**Background**

Machinery movers and factory riggers shift machine tools on passive skates, pulled by a forklift or a hand winch. Aisles are often too narrow for the forklift. They need an electric heavy equipment mover: a battery-powered skate that goes under one end of the machine, carries its share of the weight and tows the rest. One person drives it without a cable.

**Goals**

- Carry 10 t on its load face and tow 20 t in all, at a rolling resistance of up to 4% of the weight.
- Travel at 6 to 10 m/min.
- Steer under full load, also on the spot, while the machine above keeps its heading.
- Take machine feet 80 to 160 mm across.
- Work for three hours at a mean drive power of 600 W.
- Obey its operator from 20 m away.

**Constraints**

- Load face 160 mm above the floor, within 5 mm, to match the riggers' passive skates.
- At most 950 mm long and 700 mm wide, with any handles at rest.
- At most 150 kg, so that four people can lift it.
- 48 V supply and 1,500 W of nominal drive power.
- Stop by itself when the signal or the power fails, and hold 20 t on a 3% slope. An emergency stop on the machine must work without the remote control.
- Indoor concrete floors, 5 to 40 °C, dusty and sometimes damp, with sills and joints up to 5 mm high.
- 300 a year, at a factory cost of no more than EUR 6,000 each.

---

**What the floor and the load ask**

10 t is 98.1 kN. On four wheels, with the load in the middle and about 110 kg of the mover itself, each carries (10,000 + 110) × 9.81 / 4 = 24.8 kN. Towing 20 t at 4% takes 7.8 kN.

Turning on the spot is harder. A second steering axis would have to twist loaded wheels, so I steer by running the two sides at different speeds. The wheels then scrub sideways. With the axles 80.4 mm from the middle and a friction of 0.55, the scrub resists with 0.55 × 98.1 × 0.0804 = 4.3 kN·m. Over a track of 430 mm that is 10.1 kN a side, or 630 N·m at wheels of 62.5 mm radius. At 0.7 it is 800 N·m. The treads' own width adds to that; I estimate 900 N·m.

**Fitting the stack under 160 mm**

Two wheels on one axle would leave the pitching moment of an off-centre load to something else. Four wheels keep it within the wheelbase. They stand outside a narrow middle frame, 125 mm in diameter and 90 mm wide. The middle is left for the drives, with a 14 mm load plate from 130 to 144 mm and a 15 mm turntable from 145 to 160 mm.

Only 1 mm lies between plate and disc, so a slewing ring has no room. A needle thrust bearing, 140 × 180 × 7 mm, is sunk 1.5 mm into the plate and 4.5 mm into the disc. Alone it isn't enough. A foot of 80 mm in the middle of a 160 mm ring bends the disc with about 98.1 / (4π) × 1.86 = 14.5 kN·mm per mm, and 6 × 14,500 / 15² = 387 MPa is too near the 460 MPa of S460, a factor of only 1.19. A second needle bearing, 60 × 85 mm, therefore carries the centre. I estimate 240 MPa in the disc and 280 MPa in the load plate, both to be tested. A bronze ring under the rim takes loads outside the needles and keeps grit from them.

A 40 mm pin in a bronze bush takes the pull. Four upright bars, each pair 180 mm apart, keep the foot on the disc. One pair would hold it only against a push square to the bars: after a quarter turn under the machine the drives' peak pull of 2 × 975 / 0.0625 = 31,200 N would run along them, while bare steel at a friction of 0.2 holds 0.2 × 98,100 = 19,620 N. The second pair closes the open sides. A machine's long base rail therefore doesn't fit, and every foot must be jacked over the bars' height of 32 mm.

**One pinion for two wheels**

Four geared motors would double the number of motors, gearboxes and driver channels to pay for. I use two 750 W brushless motors, one a side. A 23-tooth pinion between the axles meshes with the 31-tooth gears of both wheels, module 3, so no idler is needed. The two tooth forces on the pinion nearly cancel.

Motor and gearbox in line take 137 + 84 = 221 mm, and two such sets 442 mm. The inner walls are 248 mm apart, and the full 700 mm of width would add only about 100. So the gearboxes stand back to back between the axles, and the motors lie beside them, one ahead and one behind. Toothed belts join them.

The ratio is 56/24 × 50 × 31/23 = 157. It gives:

- 3,000 / 157 = 19 rpm, or 7.5 m/min
- 2.39 N·m × 157 × 0.87 ≈ 325 N·m a side, a rated pull of 10.4 kN
- three times that for seconds, 975 N·m a side

At the peak the gearbox gives 7.2 × 2.33 × 50 × 0.9 = 755 N·m, over its rated 330 and, if a tenth is lost on the way, under its peak of 800. A hard spin is therefore short duty. That tenth is a guess, and without losses it would be 840 N·m, so the driver's peak current must be set from a measured torque. The driver limits current over time, and a thermistor in each winding lets the control board cut torque and then stop.

**Carrying the wheels**

An axle held only by the inner wall would bend with 24.8 kN × 79 mm = 1.96 kN·m. A side plate at its outer end brings the worst case under a centred load, at peak torque, to 20 kN × 55 mm = 1.1 kN·m, or 261 MPa at 35 mm, so the axle is tempered 42CrMo4. In a spin a wheel thrusts sideways with up to 16.3 kN. The axle screws into the 15 mm inner wall and leads that force there, so the side plate needs no thrust face.

Each wheel is a turned C45 core with a moulded polyurethane tread, keyed by four grooves. It runs on one sealed double-row taper roller unit in the middle of the tread. Gears and pinions are hobbed from 16MnCr5 and case-hardened.

**A frame of flat plate**

At 300 a year, patterns for a cast frame would weigh on the cost, and its seats would still need machining. Laser-cut plate welds up without tooling: S460 for the load plate, S355 for walls and ribs, S235 for the nose skirt. Welding pulls plates out of line, so each fit is cut after the seams round it: the gearboxes' seats before the side plates close the wheel bays, and the two seats of each axle at the end, in one set-up from outside. Covers are blackened stainless sheet. A galvanised pan closes the underside between the treads, 3 mm below the gears.

**The battery rides behind**

The pack is 444 × 158 × 77.5 mm, too large for the space left by the drives. It gets its own sheet-steel box on two castors. Fixed rigidly, those castors, rated at 25 kg each, would meet payload at the first bump. The box therefore hinges on the rear wall, 6° up and 3° down. When the mover is lifted, the hinge tongues bear on the wall and carry the box.

**Leads, stop and brakes**

Power runs through a 100 A fuse and a two-pole plug to the rear wall. From there the leads cross the belts in steel troughs and pass between the large pulleys in a 32 mm conduit. Contactor, driver, control board and receiver sit in the nose. The aerial hangs under its tray, outside the steel.

The stop button has two contacts, both wired through the plug. One feeds the contactor's coil; the other feeds the control board, and through it the brakes and the driver's enable. Each motor has a brake that closes without current.

**Assembly and service**

1. Weld the middle frame and cut the gearboxes' seats; weld on side plates, skirt and handles, cut the other seats, and coat. Fit bush, thrust bearings and turntable.
2. Bring in the gearboxes from below, and bolt them and fit the pinions from the empty wheel bays.
3. Raise the wheels into mesh and screw in the axles from outside, with the handles swung up.
4. Lay the belts, then fit the conduit and the motors. Each bracket slides on two pins to tension its belt.
5. Fit the pan, nose tray, battery box and covers.

The conduit shuts the way between the pulleys, so it must come out before a belt or gearbox can be changed.

**Check against the brief**

- **10 t carried:** to be tested. The load plate reaches an estimated 280 MPa and the disc 240. In S355 that would leave 355 / 280 = 1.27 and 355 / 240 = 1.48, too little under a machine that people walk beside, where 1.5 against yield is usual. Both are therefore cut from S460, which gives 460 / 280 = 1.64 and 460 / 240 = 1.92 if the tests bear out these stresses, but costs more and needs welding trials. Neither the treads' life under 24.8 kN each nor a foot set off centre is calculated; both are to be worked out before release, and tested.
- **20 t towed at 4%:** met, 10.4 kN rated against 7.8.
- **Speed:** met, 7.5 m/min, between 6 and 10.
- **Turning on the spot:** to be tested. The peak torque covers a friction of 0.7; above about 0.75 the drives stall under full load, and the treads would need a harder compound. The turntable leaves the load's heading free.
- **Feet of 80 to 160 mm:** they fit between the bars; the stress under the smallest is to be tested.
- **Three hours:** not yet shown. With 32 W for brakes, contactor and lamps, 48 × 60 / (600 / 0.7 + 32) = 3.2 h, if 70% of the energy that the drives draw reaches the wheels. That share must be measured; below 65% the pack has to grow.
- **20 m control:** to be tested.
- **Load face:** met unloaded, 160 mm; the treads' squash is to be measured.
- **Size:** met, 821 mm of 950 over the tail lamps and 594 mm of 700 over the handle tubes, about 600 with the loop of the power lead.
- **Mass:** met, under 140 kg of the 150 allowed.
- **48 V, 1,500 W:** met, two motors of 750 W on a 48 V pack.
- **Stopping on lost signal or power, and the emergency stop:** provided by the brakes and both stop channels; to be tested.
- **3% slope:** met. It takes 5.9 kN, and one brake gives 3.2 × 157 / 0.0625 = 8.0 kN. Climbing it at 4% rolling resistance takes 13.7 kN, which is above the rated pull.
- **5 mm sills:** to be tested. The lowest skids are 7 mm up unloaded, but climbing a sharp sill under full load may take more than the peak torque. That pull has still to be calculated; if it is too high, the wheel gears need a higher ratio.
- **Dust, damp and 5 to 40 °C:** to be tested. Gearboxes and wheel bearings are sealed, but the body isn't, so the control board needs a protective lacquer, which isn't specified yet.
- **300 a year at EUR 6,000:** not costed, which must be done before release; served by two drives for four wheels, plate without tooling and bought gearboxes.

design.py (build123d, millimetres) builds the pieces and their assembly, and ends with product, the parts list, where each made piece names the folder of its shop programs. Its other words: bodies: what moves as one, the first standing still; joins: how the copies of a body hold; joints: a tree, each at 0 in the pose drawn; stops: copies that meet at the end of a range; couples: gears, screws, belts and cables; rolls: how it runs on the floor; cables: drawn only; order: each copy with the way it comes from, and how far; show: about six seconds of the product at work; along: threaded on before the wire is fixed; carries: the load of its use; yearly: how many are made in a year; spec: the ratings, loads, sizes and flows of such a product; drives: what moves each axis; tools: tool points with their payload; unit: two parts of one bought reducer or screw. Part 1 of 4:

FILE: design.py
"""Electric heavy equipment mover: a radio-controlled, skid-steered skate for 10 t, with its battery box on castors."""
import math

from build123d import *

# The origin lies on the floor under the turntable. The nose points to -y, so the mover's own left is +x.

UP = (Align.CENTER, Align.CENTER, Align.MIN)
DOWN = (Align.CENTER, Align.CENTER, Align.MAX)
STANDING = (Align.CENTER, Align.MIN)
SIDES = (1, -1)

# Screw holes
M4_CLEAR, M5_CLEAR, M6_CLEAR, M8_CLEAR, M10_CLEAR = 4.5, 5.5, 6.6, 8.4, 11
M4_CLINCH, M5_CLINCH, M3_STANDOFF = 5.4, 6.4, 4.2  # for self-clinching nuts and standoffs
LEAD_IN = 0.5

# Edges that a hand meets are broken; small pieces are tumbled
EDGE_BREAK = 0.5  # milled, round the load plate
BRUSH_BREAK = 0.2  # brushed, on both faces of the large laser blanks

# Spring pin ISO 8752, 8 x 30
SPRING_PIN_D = 8  # nominal diameter: that of the drilled hole
SPRING_PIN_L = 30  # length
SPRING_PIN_WALL = 1.5  # wall thickness
SPRING_PIN_CHAMFER = 1.8  # length of the tapered ends
SPRING_PIN_SLOT = 0.96  # slot width, fitted

# Cable lug 16 mm2, M8
CABLE_LUG_PALM = (13, 2)  # width and thickness
CABLE_LUG_TUBE = (7.5, 5.5, 11)  # outside, bore and length of the crimp
CABLE_LUG_REACH = 23.5  # from the stud to the tube's end
FUSE_LUG = (17, 10.5, 27)  # the M10 lug on the fuse: width of the palm, hole and reach

# Shoulder screw ISO 7379, 10 x 10
SHOULDER_SCREW_D = 10  # shoulder diameter, h8
SHOULDER_SCREW_L = 10  # shoulder length, +0.25 / 0
SHOULDER_SCREW_M = 8  # thread, major diameter
SHOULDER_SCREW_PITCH = 1.25  # thread pitch
SHOULDER_SCREW_B = 13  # thread length below the shoulder, neck included
SHOULDER_SCREW_NECK = 6.25  # neck diameter between thread and shoulder
SHOULDER_SCREW_NECKW = 2.8  # neck length, without thread
SHOULDER_SCREW_RELIEF = 2  # grinding relief under the head, where the shoulder doesn't guide
SHOULDER_SCREW_HEAD = 16  # head diameter
SHOULDER_SCREW_K = 7  # head height
SHOULDER_SCREW_HEX = 5  # hexagon socket, across flats
SHOULDER_SCREW_SOCKET = 4.2  # socket depth

# P-clip 16 x 12
P_CLIP_D = 16  # diameter of the cable, pipe or hose that it holds
P_CLIP_W = 12  # width of the steel band
P_CLIP_T = 0.8  # thickness of the band
P_CLIP_LINER = 1.5  # thickness of the rubber under the band
P_CLIP_BEND = 1.5  # inner radius of the upper leg's bend
P_CLIP_HOLE = 5.3  # screw hole
P_CLIP_HX = 14.5  # from the bundle's axis to the screw
P_CLIP_END = 20.5  # from the bundle's axis to the legs' end
P_CLIP_RUN = 7.0  # straight rubber on the lower leg
P_CLIP_ARC = 294  # how far the rubber goes round the loop
P_CLIP_WIDE = 14.4  # width over the rubber

# Rubber grommet 40 x 32 x 2
RUBBER_GROMMET_HOLE = 40  # hole in the panel
RUBBER_GROMMET_T = 2  # panel thickness
RUBBER_GROMMET_BORE = 32  # bore, for the cable
RUBBER_GROMMET_OD = 44  # flange diameter, narrow enough to be pushed through the hole
RUBBER_GROMMET_F = 2.2  # flange thickness, each side
RUBBER_GROMMET_H = 6.4  # height over all
RUBBER_GROMMET_SKIN = 0  # skin that closes the bore at the outer face, 0 if open

# Welded frame
HALF_W = 275
HALF_L = 188
WALL_BOTTOM = 30
WALL_TOP = 130
WALL_H = WALL_TOP - WALL_BOTTOM
WALL_T = 12  # side plates and ribs
END_T = 10  # front and rear wall
INSIDE_L = HALF_L - END_T
SIDE_X = HALF_W - WALL_T
INNER_X, INNER_T = 124, 15  # inner face and thickness of the inner walls
BAY_X = INNER_X + INNER_T
INNER_BOTTOM = 10  # inner walls and ribs reach down to the belly pan and back it
SKID_X, SKID_Z, SKID_R = (118, 170), 7, 5  # the end walls reach below the pan ahead of and behind the gears
RIB_Y = 65
RIB_RELIEF = (8, 50)  # keeps the rib and its welds off the axle's thread
RIB_OUTSIDE = RIB_Y + WALL_T / 2
BELT_WINDOW = (20, 25, 104)  # width, bottom and top
BELT_WINDOW_R = 4
TAB_Z = (54, 100)  # tabs of the inner walls in the end walls
TAB_PLAY = 0.2
PLATE_W = 290
PLATE_T = 14
PLATE_TOP = WALL_TOP + PLATE_T
EDGE_TAP = 11  # depth of the M4 threads in the plates' edges
CABLE_X, CABLE_Z = 95, 85  # cable holes in the end walls
GROMMET_HOLE, GROMMET_BORE = 40, 34
GROMMET_RIM, GROMMET_LIP = 3, 2.5  # its lips: how far they overlap the plate, and their thickness
CLIP_Y = 150  # strain relief of the battery leads, on the left inner wall

# The cables cross the drive in a conduit from rib to rib, and in a trough over each belt
CONDUIT_D, CONDUIT_WALL, CONDUIT_Z = 32, 1.5, 103
CONDUIT_L = 2 * (RIB_Y - GROMMET_LIP) - WALL_T
RIB_HOLE = CONDUIT_D - 2 * CONDUIT_WALL
RIB_BORE, RIB_SLEEVE = 25, 10  # the ribs' grommets, whose sleeves carry the conduit
GUARD_X, GUARD_W, GUARD_T = 23, 27, 4
GUARD_Y, GUARD_TOP = 119, 117  # its wall; the motor bracket's foot slides over it
GUARD_GAP = 5  # over the belt

# Belly pan and gear shields
PAN_T = 2
PAN_Z = INNER_BOTTOM - PAN_T
PAN_HALF = 168  # its side walls and the shields above them stand between the gears and the treads
PAN_END, PAN_LIP = 174.5, 110  # its ends, and half the width of their lips
PAN_GAP = 1  # to the end walls, and to the shields
PAN_NOTCH = 79  # round each wheel's hub
PAN_DRAIN = 8
PAN_SCREW_X = (-100, 0, 100)
SHIELD_FLANGE = 16

# Nose
NOSE_Y = -336
NOSE_HALF = 146
SHOULDER_X = 271
SKIRT_T = 6
SKIRT_R = 8
SKIRT_BOTTOM = 52
NOSE_ANGLE = math.degrees(math.atan2(-HALF_L - NOSE_Y, SHOULDER_X - NOSE_HALF))
CHEEK_L = math.hypot(-HALF_L - NOSE_Y, SHOULDER_X - NOSE_HALF) - SKIRT_T / math.tan(math.radians(NOSE_ANGLE))
VENT_AT = 98  # from the front corner along the cheek
VENT_Z = 92
VENT_HOLE = 23
VENT_RINGS = (21.5, 30.5)
VENT_SLOT = 4.5
VENT_SPOKE = 9
LUG_W, LUG_L, LUG_T = 20, 16, 10  # screw lugs inside the nose
TRAY_T = 2  # floor of the nose
TRAY_GAP = 1.5
TRAY_TOP = SKIRT_BOTTOM + TRAY_T
BAFFLE_W, BAFFLE_GAP, BAFFLE_TOP = 112, 8, 129  # behind each vent; what gets in falls out through the gap
BAFFLE_RELIEF = 3
TRAY_SCREWS = [(s * 226, -HALF_L - LUG_L / 2) for s in SIDES] + [(s * 115, NOSE_Y + SKIRT_T + LUG_L / 2) for s in SIDES]

# Covers
COVER_T = 1.5
COVER_TOP = WALL_TOP + COVER_T
COVER_GAP = 0.5
WINDOW = (70, 60)
WINDOW_X, WINDOW_Y = 210, 81
FRONT_SCREW_X = 133
LUG_SCREWS = [(s * 107, -HALF_L - LUG_L / 2) for s in SIDES]
SHOULDER_SCREW_AT = 181  # from the front corner along the cheek
END_SCREW_Y = HALF_L - END_T / 2

# Handles
BAR_D = 16
LOOP_R = 33
LOOP_STRAIGHT = 80
HANDLE_Y = (-98, 66)
HANDLE_Z = 102
HANDLE_TUBE = (22, 2.5, 88)  # outside, wall, length
HANDLE_X = HALF_W + HANDLE_TUBE[0] / 2

# Turntable
TABLE_D = 256
TABLE_T = 15
TABLE_TOP = 160
TABLE_Z = TABLE_TOP - TABLE_T
TABLE_TURN = 5
TABLE_EDGE = 1
GROOVE_FIRST, GROOVE_PITCH, GROOVES = 25, 13.5, 8
GROOVE_D, GROOVE_DEPTH = 3, 1
STOP_BAR = (160, 32, 8)
STOP_BAR_R = 10
STOP_BAR_Y = 98  # outer face
THRUST_D = (140, 180)  # needle thrust bearing AXK 140180 between two AS washers
THRUST_H, THRUST_WASHER = 7, 1
CENTRE_D, CENTRE_H = (60, 85), 5  # AXK 6085 with AS washers carries the middle of the disc under a small foot
PLATE_SINK = 1.5  # depth of the seats in the load plate
TABLE_SINK, CENTRE_SINK = (PLATE_TOP - PLATE_SINK + high - TABLE_Z for high in (THRUST_H, CENTRE_H))  # and in the turntable
THRUST_PLAY = 0.25
RIM_D, RIM_T = (210, 248), 3  # a bronze ring under the rim takes loads that stand off centre, and keeps grit from the needles
RIM_GAP = 0.2
RIM_SINK = PLATE_TOP - PLATE_SINK + RIM_T + RIM_GAP - TABLE_Z  # depth of its channel in the turntable
PIVOT_D = 40
PIVOT_PLAY = 0.18  # 0.1 is left once the bush is pressed in
PIVOT_BEVEL = 6  # weld groove at 45 degrees, all round under the disc
PIVOT_SPIGOT = PIVOT_D - 2 * PIVOT_BEVEL
PIVOT_SPIGOT_L, PIVOT_SPIGOT_PLAY = 1, 0.1
BUSH_D = 46
BUSH_PRESS = 0.08
BUSH_FLANGE = (56, 2)
RETAINER_T = 6
RETAINER_FLOAT = 1  # more than the 0.6 that its edge lifts before the rim bears
RETAINER_PITCH = 22
RETAINER_TAP = 16
RETAINER_HEAD = (13.44, 3.72, 4)  # ISO 10642 M6, flush above the conduit: diameter, height, key
PIVOT_Z = WALL_TOP - BUSH_FLANGE[1] - RETAINER_FLOAT

# Wheels
WHEEL_D = 125
WHEEL_W = 90
WHEEL_X = 170  # inner face
TREAD_R = 2.5
AXLE_Z = WHEEL_D / 2
CORE_D = 110
CORE_GROOVE, CORE_GROOVE_Z = (6, 1.5), (12, 34, 56, 78)  # they and the knurl between them key the tread
CORE_WEB = 20
CORE_HOLE = 44
CORE_RELIEF = (66, 3.5)  # the shoulder touches the outer ring only
CORE_HUB = (76, 6)  # it stands the gear off from the tread
CORE_SPIGOT = (48, 4)
SPIGOT_PLAY = 0.05
WHEEL_BEARING = (40, 75, 50)  # sealed double-row taper roller unit, in the middle of the tread
SEAT_PRESS = 0.02  # N7 seats for outer rings that turn
WHEEL_CLIP = (78, 2.65)  # groove for DIN 472 75 x 2.5
WHEEL_CLIP_AT = CORE_WEB + WHEEL_BEARING[2]
SHAFT_PLAY = 0.02  # g6 under inner rings that stand still
AXLE_HEAD_D = 48  # in the side plate; it shoulders the bearing, so the end behind the handle is larger
AXLE_D = 35  # in the inner wall
SLEEVE_FACE = (44, 0.5)  # spot face on the inner wall, square to the seat
SLEEVE_X, AXLE_X = BAY_X - SLEEVE_FACE[1], INNER_X - SLEEVE_FACE[1]  # their inner ends
AXLE_L = HALF_W - 2 - AXLE_X
AXLE_THREAD = (30, 1.5, 8)  # M30 x 1.5 and its length; 200 N m clamp bearing and sleeve to the inner wall
AXLE_RELIEF = (27.7, 2.5)
AXLE_SEAT = 5  # depth of the plain seat in the inner wall, under the spot face
AXLE_SOCKET = (17, 12)  # across flats, depth
AXLE_PILOT = (17.5, 17)  # drilled for the broach
AXLE_STEP = WHEEL_X + CORE_WEB + 1 - AXLE_X  # the bearing's seat begins here
AXLE_SHOULDER = WHEEL_X + WHEEL_CLIP_AT - AXLE_X
SLEEVE_D, SLEEVE_BORE, SLEEVE_FLANGE = 42, 35.2, (52, 3)  # its flange is shut in behind the bearing
SLEEVE_L = WHEEL_X + CORE_WEB - SLEEVE_X

# Spur gears, 20 degrees. One pinion between the axles drives both wheels of a side.
MODULE = 3
PINION_TEETH, WHEEL_TEETH = 23, 31
BACKLASH = 0.15  # off each gear's teeth
GEAR_W = 24
GEAR_X = WHEEL_X - CORE_HUB[1] - GEAR_W
GEAR_PCD = 62
GEAR_SCREWS, GEAR_PINS = (45, 135, 225, 315), (0, 90, 180, 270)
GEAR_CBORE = (11, 6.5)
QUENCH_R = 0.5  # in the counterbores, against cracks in the quench
GEAR_TAP = 18.5  # depth of the screws' holes in the core
GEAR_PIN_IN, GEAR_PIN_HOLE = 14, 16  # how far the spring pins reach into the core, and their holes
PINION_Z = 72
GEAR_CENTRES = MODULE * (PINION_TEETH + WHEEL_TEETH) / 2
PINION_RISE = math.degrees(math.asin((PINION_Z - AXLE_Z) / GEAR_CENTRES))
AXLE_Y = GEAR_CENTRES * math.cos(math.radians(PINION_RISE))
PINION_HUB_D = 50
END_WASHER = (44, 3)  # it clamps the pinion to the shaft's shoulder
END_RECESS = (45, 6.5)

# Planetary gearbox
GEARBOX_D, GEARBOX_L = 112, 84
GEARBOX_RATIO = 50
GEARBOX_PCD, GEARBOX_BOLT_ANGLES, GEARBOX_TAP = 96, (60, 120, 240, 300), 20  # the bolts' heads stand clear of the gears
GEARBOX_SEAT, GEARBOX_SPIGOT_L = 76, 10
GEARBOX_LAND = (108, 2)  # its raised mounting face
GEARBOX_FACE = (GEARBOX_LAND[0] + 1, 1)  # spot face for that on the inner wall, square to the seat
GEARBOX_X = INNER_X + GEARBOX_FACE[1]
OUTPUT_JOURNAL, OUTPUT_SHOULDER = 45, 11
SPLINES, SPLINE_MINOR, SPLINE_MAJOR, SPLINE_W = 8, 32, 38, 6  # ISO 14, 8 x 32 x 38, centred on the minor diameter
PINION_HUB_L = GEAR_X - GEARBOX_X - OUTPUT_SHOULDER
PINION_SEAT = PINION_HUB_L + GEAR_W - END_RECESS[1]
OUTPUT_L = OUTPUT_SHOULDER + PINION_SEAT - 0.3
INPUT_D, INPUT_L = 14, 18
KEYS = {14: (5, 3, 2.3, 16), 19: (6, 3.5, 2.8, 25)}  # DIN 6885 A by shaft: width, depth in shaft and in hub, length

# Toothed belt HTD 5M, 15 wide and 460 long
BELT_PITCH, BELT_W, BELT_TEETH = 5, 15, 92
BELT_BACK, BELT_LAND = 1.168, 0.572  # outside and inside the pitch line
BELT_TOOTH = [(0.58, 1.942), (1.069, 1.608), (1.436, 0.969), (1.8, 0)]  # half a tooth: along the belt, and depth under the land
PULLEY_TEETH = (56, 24)  # on the gearbox, and on the motor
PULLEY_FACE, PULLEY_FLANGE, PULLEY_HUB = 17, (42, 1.5), (34, 8)
LARGE_PULLEY_FACE = 19  # wider than the small pulley's flanges let the belt wander
PULLEY_GROOVE = (3.25, 3.05, 2.16, 1.48)  # width at the mouth and at the bottom, depth, corner radius
SET_SCREW = (5, 5, 2.5)  # M5: diameter, length, key
BELT_X = GEARBOX_X - GEARBOX_L - 1 - LARGE_PULLEY_FACE / 2
PULLEY_R = [teeth * BELT_PITCH / (2 * math.pi) for teeth in PULLEY_TEETH]
BELT_SPARE = BELT_TEETH * BELT_PITCH - math.pi * sum(PULLEY_R)
BELT_CENTRES = (BELT_SPARE + math.sqrt(BELT_SPARE**2 - 8 * (PULLEY_R[0] - PULLEY_R[1]) ** 2)) / 4
BELT_TAPER = math.asin((PULLEY_R[0] - PULLEY_R[1]) / BELT_CENTRES)
BELT_RUN = BELT_CENTRES * math.cos(BELT_TAPER)

# Servo motor with brake, frame 80, on a bracket that slides along two pins to tension the belt
MOTOR_X, MOTOR_Z = 15, 56  # its flange
BELT_FALL = math.degrees(math.asin((PINION_Z - MOTOR_Z) / BELT_CENTRES))
MOTOR_Y = BELT_CENTRES * math.cos(math.radians(BELT_FALL))
MOTOR_W, MOTOR_L, MOTOR_FLANGE = 80, 137, 8
MOTOR_PCD, MOTOR_PILOT, MOTOR_SHAFT = 90, (70, 3), (19, 35)
STATOR = (40, 68, 52)  # bore, outside, stack
BRAKE_STACK = (5, 4, 22)  # disc, armature, magnet
THERMISTOR = (3.5, 8)  # between two coils' heads
MOTOR_LEADS = {"motor": (-22, 54.5), "hall": (-14.5, 54), "brake": (-22, 62)}  # where the cables leave, from the motor's axis
MOTOR_OUTLET = 56  # behind the flange
BRACKET_W, BRACKET_T, BRACKET_FOOT = 84, 6, 77
BRACKET_NECK = 48  # the cables pass beside it
BRACKET_TOP = WALL_TOP - MOTOR_Z
FOOT_MIDDLE = (BRACKET_W - BRACKET_NECK) / 2
BRACKET_SLOTS = [(FOOT_MIDDLE + aside, out) for aside, out in ((-11, 43), (11, 43), (0, 67))]
BRACKET_IN, BRACKET_OUT = 10, 2  # slid in, it lets the belt over the pulley's flange with 8 to spare
BRACKET_TRAVEL, BRACKET_TAP = BRACKET_IN + BRACKET_OUT, 10.5
SLOTS_Y = MOTOR_Y - (BRACKET_IN - BRACKET_OUT) / 2  # the motor's axis in the middle of its travel
GUIDE_PIN, GUIDE_PIN_OUT = (6, 10), 2.5  # ISO 2338, and how far it stands out of the load plate
GUIDE_AT, GUIDE_PITCH = 55, 32
GUIDE_GROOVE = (6.05, 3)  # its play lets the motor yaw by 0.1 degrees

# Electrics in the nose
DRIVER = (150, 100, 50)
DRIVER_AT = (12, -266)
DRIVER_SCREWS = (134, 92)
BOARD = (96, 62, 1.6)
BOARD_AT = (139, -226)
BOARD_SCREWS = (88, 54)
BOARD_PLUGS = {"stop": (-42, 16), "contactor": (-28, 25), "right brake": (-8, 25), "left brake": (14, 25), "link": (32, -12), "driver": (-22, -25), "receiver": (12, -25)}
STANDOFF_L = 8
BOARD_Z = SKIRT_BOTTOM + STANDOFF_L
RECEIVER = (36, 22, 12)
RECEIVER_AT = (139, -274)
AERIAL, AERIAL_AT, AERIAL_STUD = (36, 12), (120, -297), (10, 10)  # under the tray, outside the steel
CONTACTOR, CONTACTOR_AT, CONTACTOR_SCREWS, CONTACTOR_STUDS = (40, 46), (-180, -227), 56, 22
BOOT, BOOT_WALL = (18, 15.5, 26), 1.6  # over each of its terminals: diameter, height, and length along the lug

# Battery box
BOX_T = 2
BOX_R = 2
BOX_RELIEF = 1  # the tray's corner reliefs reach this far past the bends
BOX_FRONT = 219
BOX_REAR = 474
BOX_TOP = 132
BOX_BOTTOM = 52
BOX_SLOPE = 32
BOX_FLOOR = BOX_BOTTOM + BOX_T
WELL_BOTTOM, WELL_REAR = 42, 404  # the floor is sunk under the pack
WELL_FLOOR = WELL_BOTTOM + BOX_T
WELL_RISE = BOX_BOTTOM - WELL_BOTTOM
LID_HALF = 268
LID_LIP = 20
LID_GAP = 0.3
LID_PLAY = 0.5  # at the front and at the rear wall, for the coats and the bends' scatter
TRAY_HALF = 263
TRAY_FRONT = BOX_FRONT + BOX_T + LID_PLAY
TRAY_REAR = BOX_REAR - BOX_T - LID_PLAY
TRAY_FRONT_TOP, TRAY_REAR_TOP = 127.5, 97
FRONT_LID_SCREWS = [(s * x, 121) for x in (81, 241) for s in SIDES]
REAR_LID_SCREWS = [(s * x, 89) for x in (133, 232) for s in SIDES]
GRILLE_AT, GRILLE_HOLE, GRILLE_PITCH = (109, 308), 3, 5.5
RECESS_DEPTH = 10
RECESS_HALF = (89, 99)  # at its floor and at its mouth
RECESS_CLEAR = 3
PANEL_Y = BOX_REAR - RECESS_DEPTH
PANEL_TOP = BOX_TOP - BOX_SLOPE + RECESS_DEPTH
PANEL_Z = 82
GAUGE_X, GAUGE_HOLE = 42, (52, 22)
GAUGE_ARM, GAUGE_ARM_GAP = 15.5, 0.5  # root and tip of its snap arms, behind the bezel
GAUGE_GRIP = BOX_T + 0.2  # from the bezel to the barbs, for the coated panel
STOP_X, STOP_HOLE = -19, 22.3
BUTTON_X, BUTTON_HOLE = -62, 16.2
LAMP_X, LAMP_Z, LAMP_HOLE = 162, 79, 16.3
LAMP_NOTCH = (28, 64)  # in the tray's rear wall: width, and height of its floor
PLUG = (53, 47, 21)  # SBS75X pattern, with pilot contacts between the poles: each half from the middle of the pair
PLUG_Y, PLUG_Z = 300, 92  # the plug is drawn 22 forward, and is free before it reaches the lid's lip
PLUG_POLES = 22
PLUS_Z, MINUS_Z = PLUG_Z + PLUG_POLES / 2, PLUG_Z - PLUG_POLES / 2
PLUG_SCREWS = (22, 42)
BOX_GROMMET_Y = 379

# Hinge between chassis and box
HINGE_X, HINGE_Y, HINGE_Z = 222, 204, 80  # x: the outer faces of the lugs
HINGE_R, HINGE_GAP, HINGE_HOLE = 12, 1, 10.3
HINGE_SWING = (-3, 6)  # the box follows dips and bumps of the floor
TONGUE_H, TONGUE_T = 36, 6
BRACE_X = HINGE_X + HINGE_GAP + TONGUE_T  # a brace leads each tongue's moment to the corner of the tray

# Castors
CASTOR_X, CASTOR_Y = 233, 440
CASTOR_D, CASTOR_W, CASTOR_TRAIL = 40, 18, 15
CASTOR_PLATE = (50, 40, 2)
CASTOR_SCREWS = (39, 28)

# Inside the box
PACK = (444, 158, 77.5)  # 156 upright cells 21700 with holders, busbars and insulating boards; the lid stands 6.5 clear of it
PACK_AT = (-25, 322)
PACK_END, PACK_FRONT, PACK_REAR = PACK_AT[0] + PACK[0] / 2, PACK_AT[1] - PACK[1] / 2, PACK_AT[1] + PACK[1] / 2
PAD_T = 2
PACK_Z = WELL_FLOOR + PAD_T
PACK_STRAP_X = 125
PACK_STRAP_W, PACK_STRAP_T, PACK_STRAP_END = 25, 1.5, 6
PACK_STRAP_FEET = ((PACK_FRONT - 11, WELL_FLOOR), (PACK_REAR + 20, BOX_FLOOR))  # the rear foot stands behind the well
STUD_X, PLUS_Y, MINUS_Y = 222, 272, 322  # upright M8 studs on the pack's left end
FUSE = (21, 24, 11)  # it sits on the plus stud, under the lug
FUSE_RECESS = (10.6, 4)  # in its upper contact
FUSE_FLANGE, FUSE_COLLAR = (18, 2), (10.3, 5)  # the nut's insulation: the collar passes through the lug into that recess, so the lug can't touch the stud

# Handset, lying on the nose
HANDSET_AT = (24, -296)
HANDSET_YAW, HANDSET_TILT = -7, 15
HANDSET_HALF, HANDSET_L = 68, 136
HANDSET_GRIP, HANDSET_CONSOLE, HANDSET_DECK = 43, 49, 50  # heights above its back
HANDSET_WAIST = 52
BAIL_HALF, BAIL_Y, BAIL_D = 30, 122, 6  # its carrying bar lies on the load plate
BAIL_Z = (BAIL_Y * math.sin(math.radians(HANDSET_TILT)) - PLATE_TOP + COVER_TOP - BAIL_D / 2) / math.cos(math.radians(HANDSET_TILT))
GIMBAL_X, GIMBAL_Y, GIMBAL_D = 43, 85, 42
SCREEN, SCREEN_Y = (52, 31), 29
KEY_X, KEY_PITCH = 34, 11
KNOB_X, KNOB_Y = 9, 126


def polar(radius, angle):
    return radius * math.cos(math.radians(angle)), radius * math.sin(math.radians(angle))


def corners(centre, size):
    """The four corners of a screw pattern."""
    return [(centre[0] + a * size[0] / 2, centre[1] + b * size[1] / 2) for a in SIDES for b in SIDES]


def on_cheek(side, along, inward=0):
    """A point in plan on a slanted face of the nose."""
    (ax, ay), (ix, iy) = polar(along, NOSE_ANGLE), polar(inward, NOSE_ANGLE + 90)
    return side * (NOSE_HALF + ax + ix), NOSE_Y + ay + iy


SKIRT_SCREWS = [(x, NOSE_Y + SKIRT_T / 2) for x in (-FRONT_SCREW_X, 0, FRONT_SCREW_X)] + [on_cheek(s, SHOULDER_SCREW_AT, SKIRT_T / 2) for s in SIDES]
PLATE_HOLES = corners((0, 0), (90, 60))
PLATE_TAPS = [(s * (MOTOR_X + out), s * (SLOTS_Y + aside)) for s in SIDES for aside, out in BRACKET_SLOTS]
GUIDE_PINS = [(s * (MOTOR_X + GUIDE_AT), s * (SLOTS_Y + FOOT_MIDDLE + k * GUIDE_PITCH / 2)) for s in SIDES for k in SIDES]
GUIDE_HOLE = GUIDE_PIN[1] - GUIDE_PIN_OUT + 2
TABLE_HOLE_Y = STOP_BAR_Y - STOP_BAR[2] / 2
TABLE_HOLES = corners((0, 0), (2 * math.sqrt((GROOVE_FIRST + 5.5 * GROOVE_PITCH) ** 2 - TABLE_HOLE_Y**2), 2 * TABLE_HOLE_Y))  # midway between two grooves
GEARBOX_BOLTS = [polar(GEARBOX_PCD / 2, a) for a in GEARBOX_BOLT_ANGLES]
MOTOR_SCREWS = [polar(MOTOR_PCD / 2, a) for a in (45, 135, 225, 315)]
PAN_SCREWS = [(x, s * END_SCREW_Y) for s in SIDES for x in PAN_SCREW_X]
PACK_STRAP_SCREWS = [(s * PACK_STRAP_X, y, z) for s in SIDES for y, z in PACK_STRAP_FEET]
NOSE_SCREWS = corners(DRIVER_AT, DRIVER_SCREWS) + [(CONTACTOR_AT[0], CONTACTOR_AT[1] + s * CONTACTOR_SCREWS / 2) for s in SIDES]
CASTOR_HOLES = [p for s in SIDES for p in corners((s * CASTOR_X, CASTOR_Y), CASTOR_SCREWS)]


def bent_section(line, t, r, plane=Plane.XY):
    """Section of a bent sheet. One face runs along the line, the sheet lies on its left, and the bends have the inside radius r."""
    line = [Vector(p) for p in line]
    left = [(b - a).normalized().rotate(Axis.Z, 90) for a, b in zip(line, line[1:])]
    back = [p + (m + n) * (t / (1 + m.dot(n))) for p, m, n in zip(line, left[:1] + left, left + left[-1:])]
    with BuildSketch(plane) as section:
        Polygon(*line, *reversed(back), align=None)
        for front, behind, m, n in zip(line[1:], back[1:], left, left[1:]):
            for corner, radius in zip((behind, front) if m.cross(n).Z > 0 else (front, behind), (r, r + t)):
                fillet(section.vertices().sort_by_distance(corner)[0], radius)
    return section.sketch


def turned(*outline):
    """Half section (radius, height) of a round piece."""
    with BuildSketch(Plane.XZ) as section:
        Polygon(*outline, align=None)
    return section.sketch


def gear_outline(teeth, plane=Plane.XY):
    """Involute teeth as a hob leaves them, the first one on +x."""
    pitch, angle, tip_r = MODULE * teeth / 2, math.radians(20), 0.38 * MODULE
    base, top, depth = pitch * math.cos(angle), pitch + MODULE, 1.25 * MODULE - tip_r
    half = (math.pi * MODULE / 2 - BACKLASH) / 2
    offset = half + depth * math.tan(angle) + tip_r / math.cos(angle)
    root = []
    for k in range(5):  # the hob's rounded tip rolls out the fillet
        slope = (math.pi / 2 - angle) * k / 4
        across, radial = -depth * math.tan(slope) - tip_r * math.sin(slope), pitch - depth - tip_r * math.cos(slope)
        root.append((math.hypot(across, radial), math.atan2(across, radial) + (offset + depth * math.tan(slope)) / pitch))
    involute = lambda r: math.tan(math.acos(base / r)) - math.acos(base / r)
    flank = [root[-1]] + [(r, half / pitch + involute(pitch) - involute(r)) for r in (root[-1][0] + (top - root[-1][0]) * (k / 5) ** 1.5 for k in range(1, 6))]
    with BuildSketch(plane) as outline:
        with BuildLine():
            for tooth in range(teeth):
                at = lambda r, a: polar(r, math.degrees(a) + 360 * tooth / teeth)
                for s in SIDES:
                    Spline(*[at(r, s * a) for r, a in root])
                    Spline(*[at(r, s * a) for r, a in flank])
                ThreePointArc(at(top, -flank[-1][1]), at(top, 0), at(top, flank[-1][1]))
                ThreePointArc(at(*root[0]), at(root[0][0], math.pi / teeth), at(root[0][0], 2 * math.pi / teeth - root[0][1]))
        make_face()
    return outline.sketch


def ring_seat(diameters, plane=Plane.XY):
    """Plan of the channel for a flat ring."""
    with BuildSketch(plane) as seat:
        Circle(diameters[1] / 2 + THRUST_PLAY)
        Circle(diameters[0] / 2 - THRUST_PLAY, mode=Mode.SUBTRACT)
    return seat.sketch


def rims(part, diameter):
    """The round edges of one diameter."""
    return part.edges().filter_by(GeomType.CIRCLE).filter_by(lambda e: abs(2 * e.radius - diameter) < 0.005)


def cut_edges(part, t):
    """The square edges on both faces of a blank of thickness t, along its outline and cut-outs; round holes are left out."""
    beside = {}
    for face in part.faces():
        for edge in face.edges().filter_by(lambda e: abs(e.length - t) > 0.01 and not e.is_closed):
            beside.setdefault(edge, []).append(face.normal_at(edge @ 0.5))
    return ShapeList(edge for edge, normals in beside.items() if normals[0].get_angle(normals[-1]) > 60)


# ---------------------------------------------------------------- Frame
def make_side_plate(brushed=True):
    with BuildPart() as plate:
        with BuildSketch():
            with Locations((0, WALL_BOTTOM)):
                Rectangle(2 * INSIDE_L, WALL_H, align=STANDING)
        extrude(amount=WALL_T)
        with Locations(*[(s * AXLE_Y, AXLE_Z, WALL_T) for s in SIDES]):
            Hole(AXLE_HEAD_D / 2)
        chamfer(rims(plate, AXLE_HEAD_D).group_by(Axis.Z)[-1], LEAD_IN)
        if brushed:
            chamfer(cut_edges(plate.part, WALL_T), BRUSH_BREAK)
    return plate.part


def make_inner_wall():
    with BuildPart() as wall:
        with BuildSketch():
            for half, bottom, top in ((INSIDE_L, INNER_BOTTOM, WALL_TOP), (HALF_L, *TAB_Z)):
                with Locations((0, bottom)):
                    Rectangle(2 * half, top - bottom, align=STANDING)
        extrude(amount=INNER_T)
        with Locations(*[(s * AXLE_Y, AXLE_Z, INNER_T) for s in SIDES]):
            Hole(SLEEVE_FACE[0] / 2, SLEEVE_FACE[1])
            CounterBoreHole(AXLE_THREAD[0] / 2, AXLE_D / 2, SLEEVE_FACE[1] + AXLE_SEAT)  # M30 x 1.5
        with Locations(Location((0, PINION_Z, 0), (180, 0, 0))):
            CounterBoreHole(GEARBOX_SEAT / 2, GEARBOX_FACE[0] / 2, GEARBOX_FACE[1])
            with Locations(*GEARBOX_BOLTS):
                Hole(M10_CLEAR / 2)
        chamfer(rims(wall, AXLE_D).group_by(Axis.Z)[-1], LEAD_IN)
    return wall.part


def make_end_wall(brushed=True):
    with BuildPart() as wall:
        with BuildSketch() as outline:
            with Locations((0, WALL_BOTTOM)):
                Rectangle(2 * HALF_W, WALL_H, align=STANDING)
            with Locations(*[(s * sum(SKID_X) / 2, SKID_Z) for s in SIDES]):
                Rectangle(SKID_X[1] - SKID_X[0], WALL_BOTTOM - SKID_Z, align=STANDING)
            fillet(outline.vertices().filter_by_position(Axis.X, -SKID_X[1], SKID_X[1]), SKID_R)
            with Locations(*[(s * (INNER_X + INNER_T / 2), sum(TAB_Z) / 2) for s in SIDES]):
                Rectangle(INNER_T + 2 * TAB_PLAY, TAB_Z[1] - TAB_Z[0] + 2 * TAB_PLAY, mode=Mode.SUBTRACT)
            with Locations((-CABLE_X, CABLE_Z)):
                Circle(GROMMET_HOLE / 2, mode=Mode.SUBTRACT)
        extrude(amount=END_T)
        with Locations(*[Location((s * WINDOW_X, WALL_TOP, END_T / 2), (-90, 0, 0)) for s in SIDES]):
            Hole(4 / 2, EDGE_TAP)  # M4, for the side covers
        with Locations(*[Location((x, WALL_BOTTOM, END_T / 2), (90, 0, 0)) for x in PAN_SCREW_X]):
            Hole(4 / 2, EDGE_TAP)  # M4, for the belly pan
        if brushed:
            chamfer(cut_edges(wall.part, END_T), BRUSH_BREAK)
    return wall.part


def make_rib():
    wide, bottom, top = BELT_WINDOW
    with BuildPart() as rib:
        with BuildSketch():
            with Locations((0, INNER_BOTTOM)):
                Rectangle(2 * INNER_X, WALL_TOP - INNER_BOTTOM, align=STANDING)
            with Locations(*[(s * INNER_X, AXLE_Z) for s in SIDES]):
                RectangleRounded(2 * RIB_RELIEF[0], RIB_RELIEF[1], WALL_T / 2, mode=Mode.SUBTRACT)
            with Locations((0, CONDUIT_Z)):
                Circle(RIB_HOLE / 2, mode=Mode.SUBTRACT)
            with Locations((-BELT_X, bottom)):
                RectangleRounded(wide, top - bottom, BELT_WINDOW_R, align=STANDING, mode=Mode.SUBTRACT)
        extrude(amount=WALL_T)
    return rib.part


def guard_floor(y):
    """Height of the belt guard's underside, which falls with the belt's upper run."""
    fall = math.radians(BELT_FALL) + BELT_TAPER
    return PINION_Z + (PULLEY_R[0] + BELT_BACK + GUARD_GAP) / math.cos(fall) - y * math.tan(fall)


def make_belt_guard():
    line = [(y, guard_floor(y)) for y in (RIB_OUTSIDE, GUARD_Y)] + [(GUARD_Y, GUARD_TOP)]
    with BuildPart() as guard:
        extrude(bent_section(line, GUARD_T, GUARD_T, Plane.YZ), GUARD_W, dir=(1, 0, 0))
    return guard.part


def make_conduit():
    with BuildPart() as conduit:
        Cylinder(CONDUIT_D / 2, CONDUIT_L)
        Hole(CONDUIT_D / 2 - CONDUIT_WALL)
    return conduit.part


def make_load_plate():
    with BuildPart() as plate:
        Box(PLATE_W, 2 * HALF_L, PLATE_T, align=UP)
        chamfer(plate.edges().group_by(Axis.Z)[-1], EDGE_BREAK)
        for ring in (CENTRE_D, THRUST_D, RIM_D):  # seats of the thrust bearings and the rim ring
            extrude(ring_seat(ring, Plane.XY.offset(PLATE_T)), -PLATE_SINK, mode=Mode.SUBTRACT)
        with Locations(*[Location(p, (180, 0, 0)) for p in PLATE_TAPS]):
            Hole(6 / 2, BRACKET_TAP)  # M6, for the motor brackets
        with Locations(*[Location(p, (180, 0, 0)) for p in GUIDE_PINS]):
            Hole(GUIDE_PIN[0] / 2, GUIDE_HOLE)  # H7, for their guide pins
        with Locations((0, 0, PLATE_T)):
            Hole(BUSH_D / 2)
            with Locations(*PLATE_HOLES):  # for the mill's screws; the turntable covers them
                Hole(M5_CLEAR / 2)
    return plate.part


def make_skirt(brushed=True):
    line = [on_cheek(-1, CHEEK_L), on_cheek(-1, 0), on_cheek(1, 0), on_cheek(1, CHEEK_L)]
    with BuildPart() as skirt:
        extrude(bent_section(line, SKIRT_T, SKIRT_R, Plane.XY.offset(SKIRT_BOTTOM)), WALL_TOP - SKIRT_BOTTOM, dir=(0, 0, 1))
        with BuildSketch(*[Plane((*on_cheek(s, VENT_AT), VENT_Z), (0, 0, 1), polar(1, s * NOSE_ANGLE + 90)) for s in SIDES]):
            for r in reversed(VENT_RINGS):
                Circle(r + VENT_SLOT / 2)
                Circle(r - VENT_SLOT / 2, mode=Mode.SUBTRACT)
            for turn in (0, 90):
                Rectangle(VENT_SPOKE, 3 * VENT_RINGS[1], rotation=turn, mode=Mode.SUBTRACT)
            Circle(VENT_HOLE / 2)
        extrude(amount=SKIRT_T, mode=Mode.SUBTRACT)
        with Locations(*[(x, y, WALL_TOP) for x, y in SKIRT_SCREWS]):
            Hole(4 / 2, EDGE_TAP)  # M4, for the nose cover
        if brushed:
            chamfer(cut_edges(skirt.part, SKIRT_T) + rims(skirt, VENT_HOLE), BRUSH_BREAK)
    return skirt.part


def make_screw_lug(thread_d=4):
    with BuildPart() as lug:
        Box(LUG_W, LUG_L, LUG_T, align=UP)
        fillet(lug.edges().filter_by(Axis.Z).group_by(Axis.Y)[0], LUG_T / 2)
        with Locations((0, 0, LUG_T)):
            Hole(thread_d / 2)  # tapped
    return lug.part


def make_clip_lug():
    return make_screw_lug(5)


def make_hinge_lug():
    with BuildPart() as lug:
        with BuildSketch():
            Circle(HINGE_R)
            Rectangle(HINGE_Y - HALF_L, 2 * HINGE_R, align=(Align.MAX, Align.CENTER))
        extrude(amount=WALL_T)
        with Locations((0, 0, WALL_T)):
            Hole(8 / 2)  # M8, for the shoulder screw
    return lug.part


def make_handle_half():
    """Two of these meet inside the tube, on the x axis, and are butt-welded into a loop under it."""
    leg = LOOP_STRAIGHT / 2
    with BuildPart() as half:
        with BuildLine() as bow:
            Line((0, 0), (leg, 0))
            TangentArc((leg, 0), (leg, -2 * LOOP_R), tangent=(1, 0))
            Line((leg, -2 * LOOP_R), (0, -2 * LOOP_R))
        with BuildSketch(Plane.YZ):
            Circle(BAR_D / 2)
        sweep(path=bow.line)
    return half.part


def make_handle_tube():
    outside, wall, length = HANDLE_TUBE
    with BuildPart() as tube:
        Cylinder(outside / 2, length)
        Hole(outside / 2 - wall)
    return tube.part


# ---------------------------------------------------------------- Covers
def make_nose_cover(brushed=True):
    rear = -HALF_L - COVER_GAP
    shoulder = SHOULDER_X - COVER_GAP / math.tan(math.radians(NOSE_ANGLE))
    with BuildPart() as cover:
        with BuildSketch() as outline:
            Polygon((-shoulder, rear), (-NOSE_HALF, NOSE_Y), (NOSE_HALF, NOSE_Y), (shoulder, rear), align=None)
            fillet(outline.vertices().group_by(Axis.Y)[0], SKIRT_R + SKIRT_T)
            fillet(outline.vertices().group_by(Axis.Y)[-1], 1)
            with Locations(*SKIRT_SCREWS):  # slots, open to the edge: a hole would leave no web
                Circle(M4_CLEAR / 2, mode=Mode.SUBTRACT)
            with Locations(*[Location(p, turn) for p, turn in zip(SKIRT_SCREWS, (0, 0, 0, NOSE_ANGLE, -NOSE_ANGLE))]):
                Rectangle(M4_CLEAR, SKIRT_T, align=(Align.CENTER, Align.MAX), mode=Mode.SUBTRACT)
            with Locations(*LUG_SCREWS):
                Circle(M4_CLEAR / 2, mode=Mode.SUBTRACT)
        extrude(amount=COVER_T)
        if brushed:
            chamfer(cut_edges(cover.part, COVER_T), BRUSH_BREAK)
    return cover.part


def make_side_cover(brushed=True):
    with BuildPart() as cover:
        with BuildSketch():
            with Locations((WINDOW_X, 0)):
                RectangleRounded(2 * (HALF_W - WINDOW_X - COVER_GAP), 2 * HALF_L, 1)
                with GridLocations(0, 2 * WINDOW_Y, 1, 2):
                    RectangleRounded(*WINDOW, 1, mode=Mode.SUBTRACT)
                with GridLocations(0, 2 * END_SCREW_Y, 1, 2):
                    Circle(M4_CLEAR / 2, mode=Mode.SUBTRACT)
        extrude(amount=COVER_T)
        if brushed:
            chamfer(cut_edges(cover.part, COVER_T), BRUSH_BREAK)
    return cover.part


def make_nose_tray(brushed=True):
    """A baffle is folded up behind each vent."""
    inset, baffle = SKIRT_T + TRAY_GAP, SKIRT_T + BAFFLE_GAP
    front, root = inset * math.tan(math.radians(NOSE_ANGLE / 2)), baffle + 2 * TRAY_T
    cheeks = [Location(on_cheek(s, VENT_AT), s * NOSE_ANGLE) for s in SIDES]
    with BuildPart() as tray:
        with BuildSketch() as outline:
            Polygon(on_cheek(-1, CHEEK_L - 2 * TRAY_GAP, inset), on_cheek(-1, front, inset), on_cheek(1, front, inset), on_cheek(1, CHEEK_L - 2 * TRAY_GAP, inset), align=None)
            fillet(outline.vertices().group_by(Axis.Y)[0], SKIRT_R)
            fillet(outline.vertices().group_by(Axis.Y)[-1], 4)
            with Locations(*cheeks):
                Rectangle(BAFFLE_W, 2 * root, mode=Mode.SUBTRACT)
                with GridLocations(BAFFLE_W + BAFFLE_RELIEF, 0, 2, 1):
                    SlotCenterToCenter(2 * root + TRAY_T, BAFFLE_RELIEF, rotation=90, mode=Mode.SUBTRACT)
            for places, d in ((TRAY_SCREWS, M4_CLEAR), (NOSE_SCREWS, M4_CLINCH), (corners(BOARD_AT, BOARD_SCREWS), M3_STANDOFF), ([AERIAL_AT], AERIAL_STUD[0] + 0.5)):
                with Locations(*places):
                    Circle(d / 2, mode=Mode.SUBTRACT)
        extrude(amount=TRAY_T)
        for cheek in cheeks:
            extrude(bent_section([(baffle, BAFFLE_TOP - SKIRT_BOTTOM), (baffle, 0), (root + TRAY_T, 0)], TRAY_T, TRAY_T, Plane(cheek * Plane.YZ.location)), BAFFLE_W / 2, both=True)
        if brushed:
            chamfer(cut_edges(tray.part, TRAY_T), BRUSH_BREAK)
    return tray.part


def hub_notches():
    """Where the wheels' hubs pass through the pan's side wall and the shield above it."""
    with BuildSketch(Plane.YZ) as notches:
        with Locations(*[(s * AXLE_Y, AXLE_Z) for s in SIDES]):
            Circle(PAN_NOTCH / 2)
    return notches.sketch


def make_belly_pan(brushed=True):
    """It shuts the drive off from the floor, and the gears' lower halves from the treads."""
    bend, lip, top = 2 * PAN_T, WALL_BOTTOM - PAN_T, AXLE_Z - PAN_GAP / 2
    ends = [(-HALF_L, lip), (-PAN_END, lip), (-PAN_END, PAN_Z), (PAN_END, PAN_Z), (PAN_END, lip), (HALF_L, lip)]
    sides = [(-PAN_HALF, top), (-PAN_HALF, PAN_Z), (PAN_HALF, PAN_Z), (PAN_HALF, top)]
    with BuildPart() as pan:
        extrude(bent_section(ends, PAN_T, PAN_T, Plane.YZ), PAN_LIP, both=True)
        extrude(bent_section(sides, PAN_T, PAN_T, Plane.XZ), PAN_END - bend, both=True)
        with Locations(*[(s * (PAN_HALF - PAN_T / 2), 0, top) for s in SIDES]):  # the side walls run on to the end walls
            Box(PAN_T, 2 * (INSIDE_L - PAN_GAP), top - PAN_Z - bend, align=DOWN)
        extrude(hub_notches(), PAN_HALF, both=True, mode=Mode.SUBTRACT)
        with Locations(*[(x, y, WALL_BOTTOM) for x, y in PAN_SCREWS]):
            Hole(M4_CLEAR / 2, PAN_T)
        with Locations((0, 0, INNER_BOTTOM)):  # drains between the gears and between the gearboxes; the corners are open too
            with GridLocations(GEAR_X + GEAR_W / 2, 0, 3, 1):
                Hole(PAN_DRAIN / 2, PAN_T)
        if brushed:
            chamfer(cut_edges(pan.part, PAN_T).filter_by_position(Axis.Z, PAN_Z + bend, top), BRUSH_BREAK)  # the floor's corners lie behind the skids
    return pan.part


def make_gear_shield():
    """It hangs from the side cover, and shuts the gears' upper halves and the pinion off from the treads."""
    line = [(PAN_HALF, AXLE_Z + PAN_GAP / 2), (PAN_HALF, WALL_TOP), (PAN_HALF - SHIELD_FLANGE, WALL_TOP)]
    with BuildPart() as shield:
        extrude(bent_section(line, COVER_T, COVER_T, Plane.XZ), INSIDE_L - PAN_GAP, both=True)
        extrude(hub_notches(), PAN_HALF, both=True, mode=Mode.SUBTRACT)
    return shield.part


# ---------------------------------------------------------------- Turntable
def make_turntable():
    with BuildPart() as table:
        Cylinder(TABLE_D / 2, TABLE_T, align=UP)
        chamfer(table.edges().group_by(Axis.Z)[-1], TABLE_EDGE)
        with BuildSketch(Plane.XZ):  # grooves that grip the load
            with Locations(*[(GROOVE_FIRST + k * GROOVE_PITCH, TABLE_T - GROOVE_DEPTH + GROOVE_D / 2) for k in range(GROOVES)]):
                Circle(GROOVE_D / 2)
        revolve(axis=Axis.Z, mode=Mode.SUBTRACT)
        for ring, depth in ((CENTRE_D, CENTRE_SINK), (THRUST_D, TABLE_SINK), (RIM_D, RIM_SINK)):  # seats of the thrust bearings and the rim ring
            extrude(ring_seat(ring), depth, mode=Mode.SUBTRACT)
        Cylinder(PIVOT_SPIGOT / 2, PIVOT_SPIGOT_L, align=UP, mode=Mode.SUBTRACT)  # it centres the pin for welding
        with Locations(*TABLE_HOLES):  # for the mill's screws; the bars cover them
            Hole(M5_CLEAR / 2)
    return table.part

def make_stop_bar():
    with BuildPart() as bar:
        with BuildSketch() as outline:
            Rectangle(*STOP_BAR[:2], align=STANDING)
            fillet(outline.vertices().group_by(Axis.Y)[-1], STOP_BAR_R)
        extrude(amount=STOP_BAR[2])
    return bar.part


def make_pivot_pin():
    journal, spigot, root = (PIVOT_D - PIVOT_PLAY) / 2, (PIVOT_SPIGOT - PIVOT_SPIGOT_PLAY) / 2, TABLE_Z - PIVOT_Z
    with BuildPart() as pin:
        revolve(turned((0, 0), (journal, 0), (journal, root - journal + spigot), (spigot, root), (spigot, root + PIVOT_SPIGOT_L), (0, root + PIVOT_SPIGOT_L)), Axis.Z)
        chamfer(pin.edges().sort_by(Axis.Z)[0], 2 * LEAD_IN)
        with Locations(*[Location((s * RETAINER_PITCH / 2, 0, 0), (180, 0, 0)) for s in SIDES]):
            Hole(6 / 2, RETAINER_TAP)  # M6
    return pin.part


def make_pivot_bush():
    with BuildPart() as bush:
        Cylinder((BUSH_D + BUSH_PRESS) / 2, PLATE_T, align=UP)
        Cylinder(BUSH_FLANGE[0] / 2, BUSH_FLANGE[1], align=DOWN)
        Hole(PIVOT_D / 2)
        chamfer(bush.edges().group_by(Axis.Z)[-1], LEAD_IN)
    return bush.part


def make_rim_ring():
    with BuildPart() as ring:
        Cylinder(RIM_D[1] / 2, RIM_T, align=UP)
        Hole(RIM_D[0] / 2)
    return ring.part


def make_retainer():
    with BuildPart() as retainer:
        Cylinder(BUSH_FLANGE[0] / 2, RETAINER_T, align=UP)
        with Locations(*[Location((s * RETAINER_PITCH / 2, 0, 0), (180, 0, 0)) for s in SIDES]):
            CounterSinkHole(M6_CLEAR / 2, RETAINER_HEAD[0] / 2, counter_sink_angle=90)
    return retainer.part


# ---------------------------------------------------------------- Wheels and gears
def tread_keys():
    """Half section of the grooves in the core's rim."""
    with BuildSketch(Plane.XZ) as keys:
        with Locations(*[(CORE_D / 2, z) for z in CORE_GROOVE_Z]):
            Rectangle(CORE_GROOVE[1], CORE_GROOVE[0], align=(Align.MAX, Align.CENTER))
    return keys.sketch


def make_wheel_core():
    seat, spigot, face = WHEEL_BEARING[1] - SEAT_PRESS, CORE_SPIGOT[0] - SPIGOT_PLAY, -CORE_HUB[1]
    with BuildPart() as core:
        Cylinder(CORE_D / 2, WHEEL_W, align=UP)
        revolve(tread_keys(), Axis.Z, mode=Mode.SUBTRACT)
        Cylinder(CORE_HUB[0] / 2, CORE_HUB[1], align=DOWN)
        Cylinder(spigot / 2, CORE_HUB[1] + CORE_SPIGOT[1], align=DOWN)
        with Locations((0, 0, WHEEL_W)):
            Hole(seat / 2, WHEEL_W - CORE_WEB)
            Hole(CORE_RELIEF[0] / 2, WHEEL_W - CORE_WEB + CORE_RELIEF[1])
            Hole(CORE_HOLE / 2)
        chamfer([rims(core, seat).sort_by(Axis.Z)[-1], rims(core, spigot).sort_by(Axis.Z)[0]], LEAD_IN)
        with Locations((0, 0, WHEEL_CLIP_AT)):
            Cylinder(WHEEL_CLIP[0] / 2, WHEEL_CLIP[1], align=UP, mode=Mode.SUBTRACT)
        for angles, d, depth in ((GEAR_SCREWS, 6, GEAR_TAP), (GEAR_PINS, SPRING_PIN_D, GEAR_PIN_HOLE)):  # M6, and plain for the spring pins
            with Locations(*[(*polar(GEAR_PCD / 2, a), face) for a in angles]):
                Cylinder(d / 2, depth, align=UP, mode=Mode.SUBTRACT)
    return core.part


def make_tread():
    with BuildPart() as tread:
        Cylinder(WHEEL_D / 2, WHEEL_W, align=UP)
        fillet(rims(tread, WHEEL_D), TREAD_R)
        Hole(CORE_D / 2)
        revolve(tread_keys(), Axis.Z)
    return tread.part


def make_wheel_gear():
    with BuildPart() as gear:
        extrude(gear_outline(WHEEL_TEETH), GEAR_W, dir=(0, 0, 1))
        Hole(CORE_SPIGOT[0] / 2)
        chamfer(rims(gear, CORE_SPIGOT[0]).sort_by(Axis.Z)[-1], LEAD_IN)
        with Locations(*[Location((*polar(GEAR_PCD / 2, a), 0), (180, 0, 0)) for a in GEAR_SCREWS]):
            CounterBoreHole(M6_CLEAR / 2, GEAR_CBORE[0] / 2, GEAR_CBORE[1])
        fillet(rims(gear, GEAR_CBORE[0]).group_by(Axis.Z)[-1], QUENCH_R)
        with Locations(*[polar(GEAR_PCD / 2, a) for a in GEAR_PINS]):
            Hole(SPRING_PIN_D / 2)
    return gear.part


def make_pinion():
    with BuildPart() as pinion:
        extrude(gear_outline(PINION_TEETH, Plane.XY.offset(PINION_HUB_L)), GEAR_W, dir=(0, 0, 1))
        Cylinder(PINION_HUB_D / 2, PINION_HUB_L, align=UP)
        with Locations((0, 0, PINION_HUB_L + GEAR_W)):
            CounterBoreHole(SPLINE_MINOR / 2, END_RECESS[0] / 2, END_RECESS[1])
        chamfer(rims(pinion, SPLINE_MINOR).sort_by(Axis.Z)[0], LEAD_IN)
        with PolarLocations(0, SPLINES):
            Box(SPLINE_MAJOR / 2, SPLINE_W, PINION_SEAT, align=(Align.MIN, Align.CENTER, Align.MIN), mode=Mode.SUBTRACT)
    return pinion.part


def make_end_washer():
    with BuildPart() as washer:
        Cylinder(END_WASHER[0] / 2, END_WASHER[1], align=UP)
        Hole(M6_CLEAR / 2)
    return washer.part


def axle_profile(stock=0):
    """Diameters and heights from the threaded tip on; stock is left a side on the three seats."""
    thread, pitch, length = AXLE_THREAD
    shank, seat, head = (d - SHAFT_PLAY + 2 * stock for d in (AXLE_D, WHEEL_BEARING[0], AXLE_HEAD_D))
    start, step, edge = length + AXLE_RELIEF[1], AXLE_STEP + stock, LEAD_IN + stock
    return [(thread - 2 * pitch, 0), (thread, pitch), (thread, start), (shank - 2 * edge, start), (shank, start + edge), (shank, step), (seat, step + (seat - shank) / 2),
            (seat, AXLE_SHOULDER), (head - 2 * edge, AXLE_SHOULDER), (head, AXLE_SHOULDER + edge), (head, AXLE_L)]


def make_axle():
    with BuildPart() as axle:
        revolve(turned((0, 0), *[(d / 2, z) for d, z in axle_profile()], (0, AXLE_L)), Axis.Z)
        chamfer(axle.edges().sort_by(Axis.Z)[-1], LEAD_IN)
        with BuildSketch(Plane.XY.offset(AXLE_THREAD[2])):
            Circle(AXLE_THREAD[0] / 2)
            Circle(AXLE_RELIEF[0] / 2, mode=Mode.SUBTRACT)
        extrude(amount=AXLE_RELIEF[1], mode=Mode.SUBTRACT)
        with Locations((0, 0, AXLE_L)):
            Hole(AXLE_PILOT[0] / 2, AXLE_PILOT[1])
        with BuildSketch(Plane.XY.offset(AXLE_L)):
            RegularPolygon(AXLE_SOCKET[0] / 2, 6, major_radius=False)
        extrude(amount=-AXLE_SOCKET[1], mode=Mode.SUBTRACT)
    return axle.part


def make_sleeve():
    with BuildPart() as sleeve:
        Cylinder(SLEEVE_D / 2, SLEEVE_L, align=UP)
        with Locations((0, 0, SLEEVE_L)):
            Cylinder(SLEEVE_FLANGE[0] / 2, SLEEVE_FLANGE[1], align=DOWN)
        Hole(SLEEVE_BORE / 2)
        chamfer(rims(sleeve, SLEEVE_BORE).sort_by(Axis.Z)[-1], 3 * LEAD_IN)
    return sleeve.part


def make_bracket_blank():
    """The motor bracket as it is cut and bent."""
    side_view = Plane((0, 0, 0), (0, 0, 1), (-1, 0, 0))
    with BuildPart() as blank:
        extrude(bent_section([(BRACKET_FOOT, BRACKET_TOP), (0, BRACKET_TOP), (0, -BRACKET_W / 2)], BRACKET_T, BRACKET_T, side_view), BRACKET_W / 2, both=True)
        with BuildSketch():
            with Locations((BRACKET_W / 2 - BRACKET_NECK, MOTOR_W / 2)):
                RectangleRounded(BRACKET_W, BRACKET_W, BRACKET_T / 2, align=(Align.MAX, Align.MIN))
            Circle(MOTOR_PILOT[0] / 2 + 0.15)
        extrude(amount=BRACKET_FOOT, mode=Mode.SUBTRACT)
    return blank.part


def make_motor_bracket():
    """Its origin is the middle of the motor's flange; the foot lies under the load plate."""
    blank = make_bracket_blank()
    with BuildPart() as bracket:
        add(blank)
        with Locations(*MOTOR_SCREWS):
            Cylinder(6 / 2, BRACKET_T, align=UP, mode=Mode.SUBTRACT)  # M6
        with BuildSketch(Plane.XZ.offset(-BRACKET_TOP)):
            with Locations(*BRACKET_SLOTS):
                SlotCenterToCenter(BRACKET_TRAVEL, M6_CLEAR)
        extrude(amount=BRACKET_T, mode=Mode.SUBTRACT)
        with BuildSketch(Plane.XZ.offset(-BRACKET_TOP)):  # groove for the guide pins, parallel to the motor's flange
            with Locations((FOOT_MIDDLE, GUIDE_AT)):
                Rectangle(BRACKET_NECK, GUIDE_GROOVE[0])
        extrude(amount=GUIDE_GROOVE[1], mode=Mode.SUBTRACT)
    return bracket.part
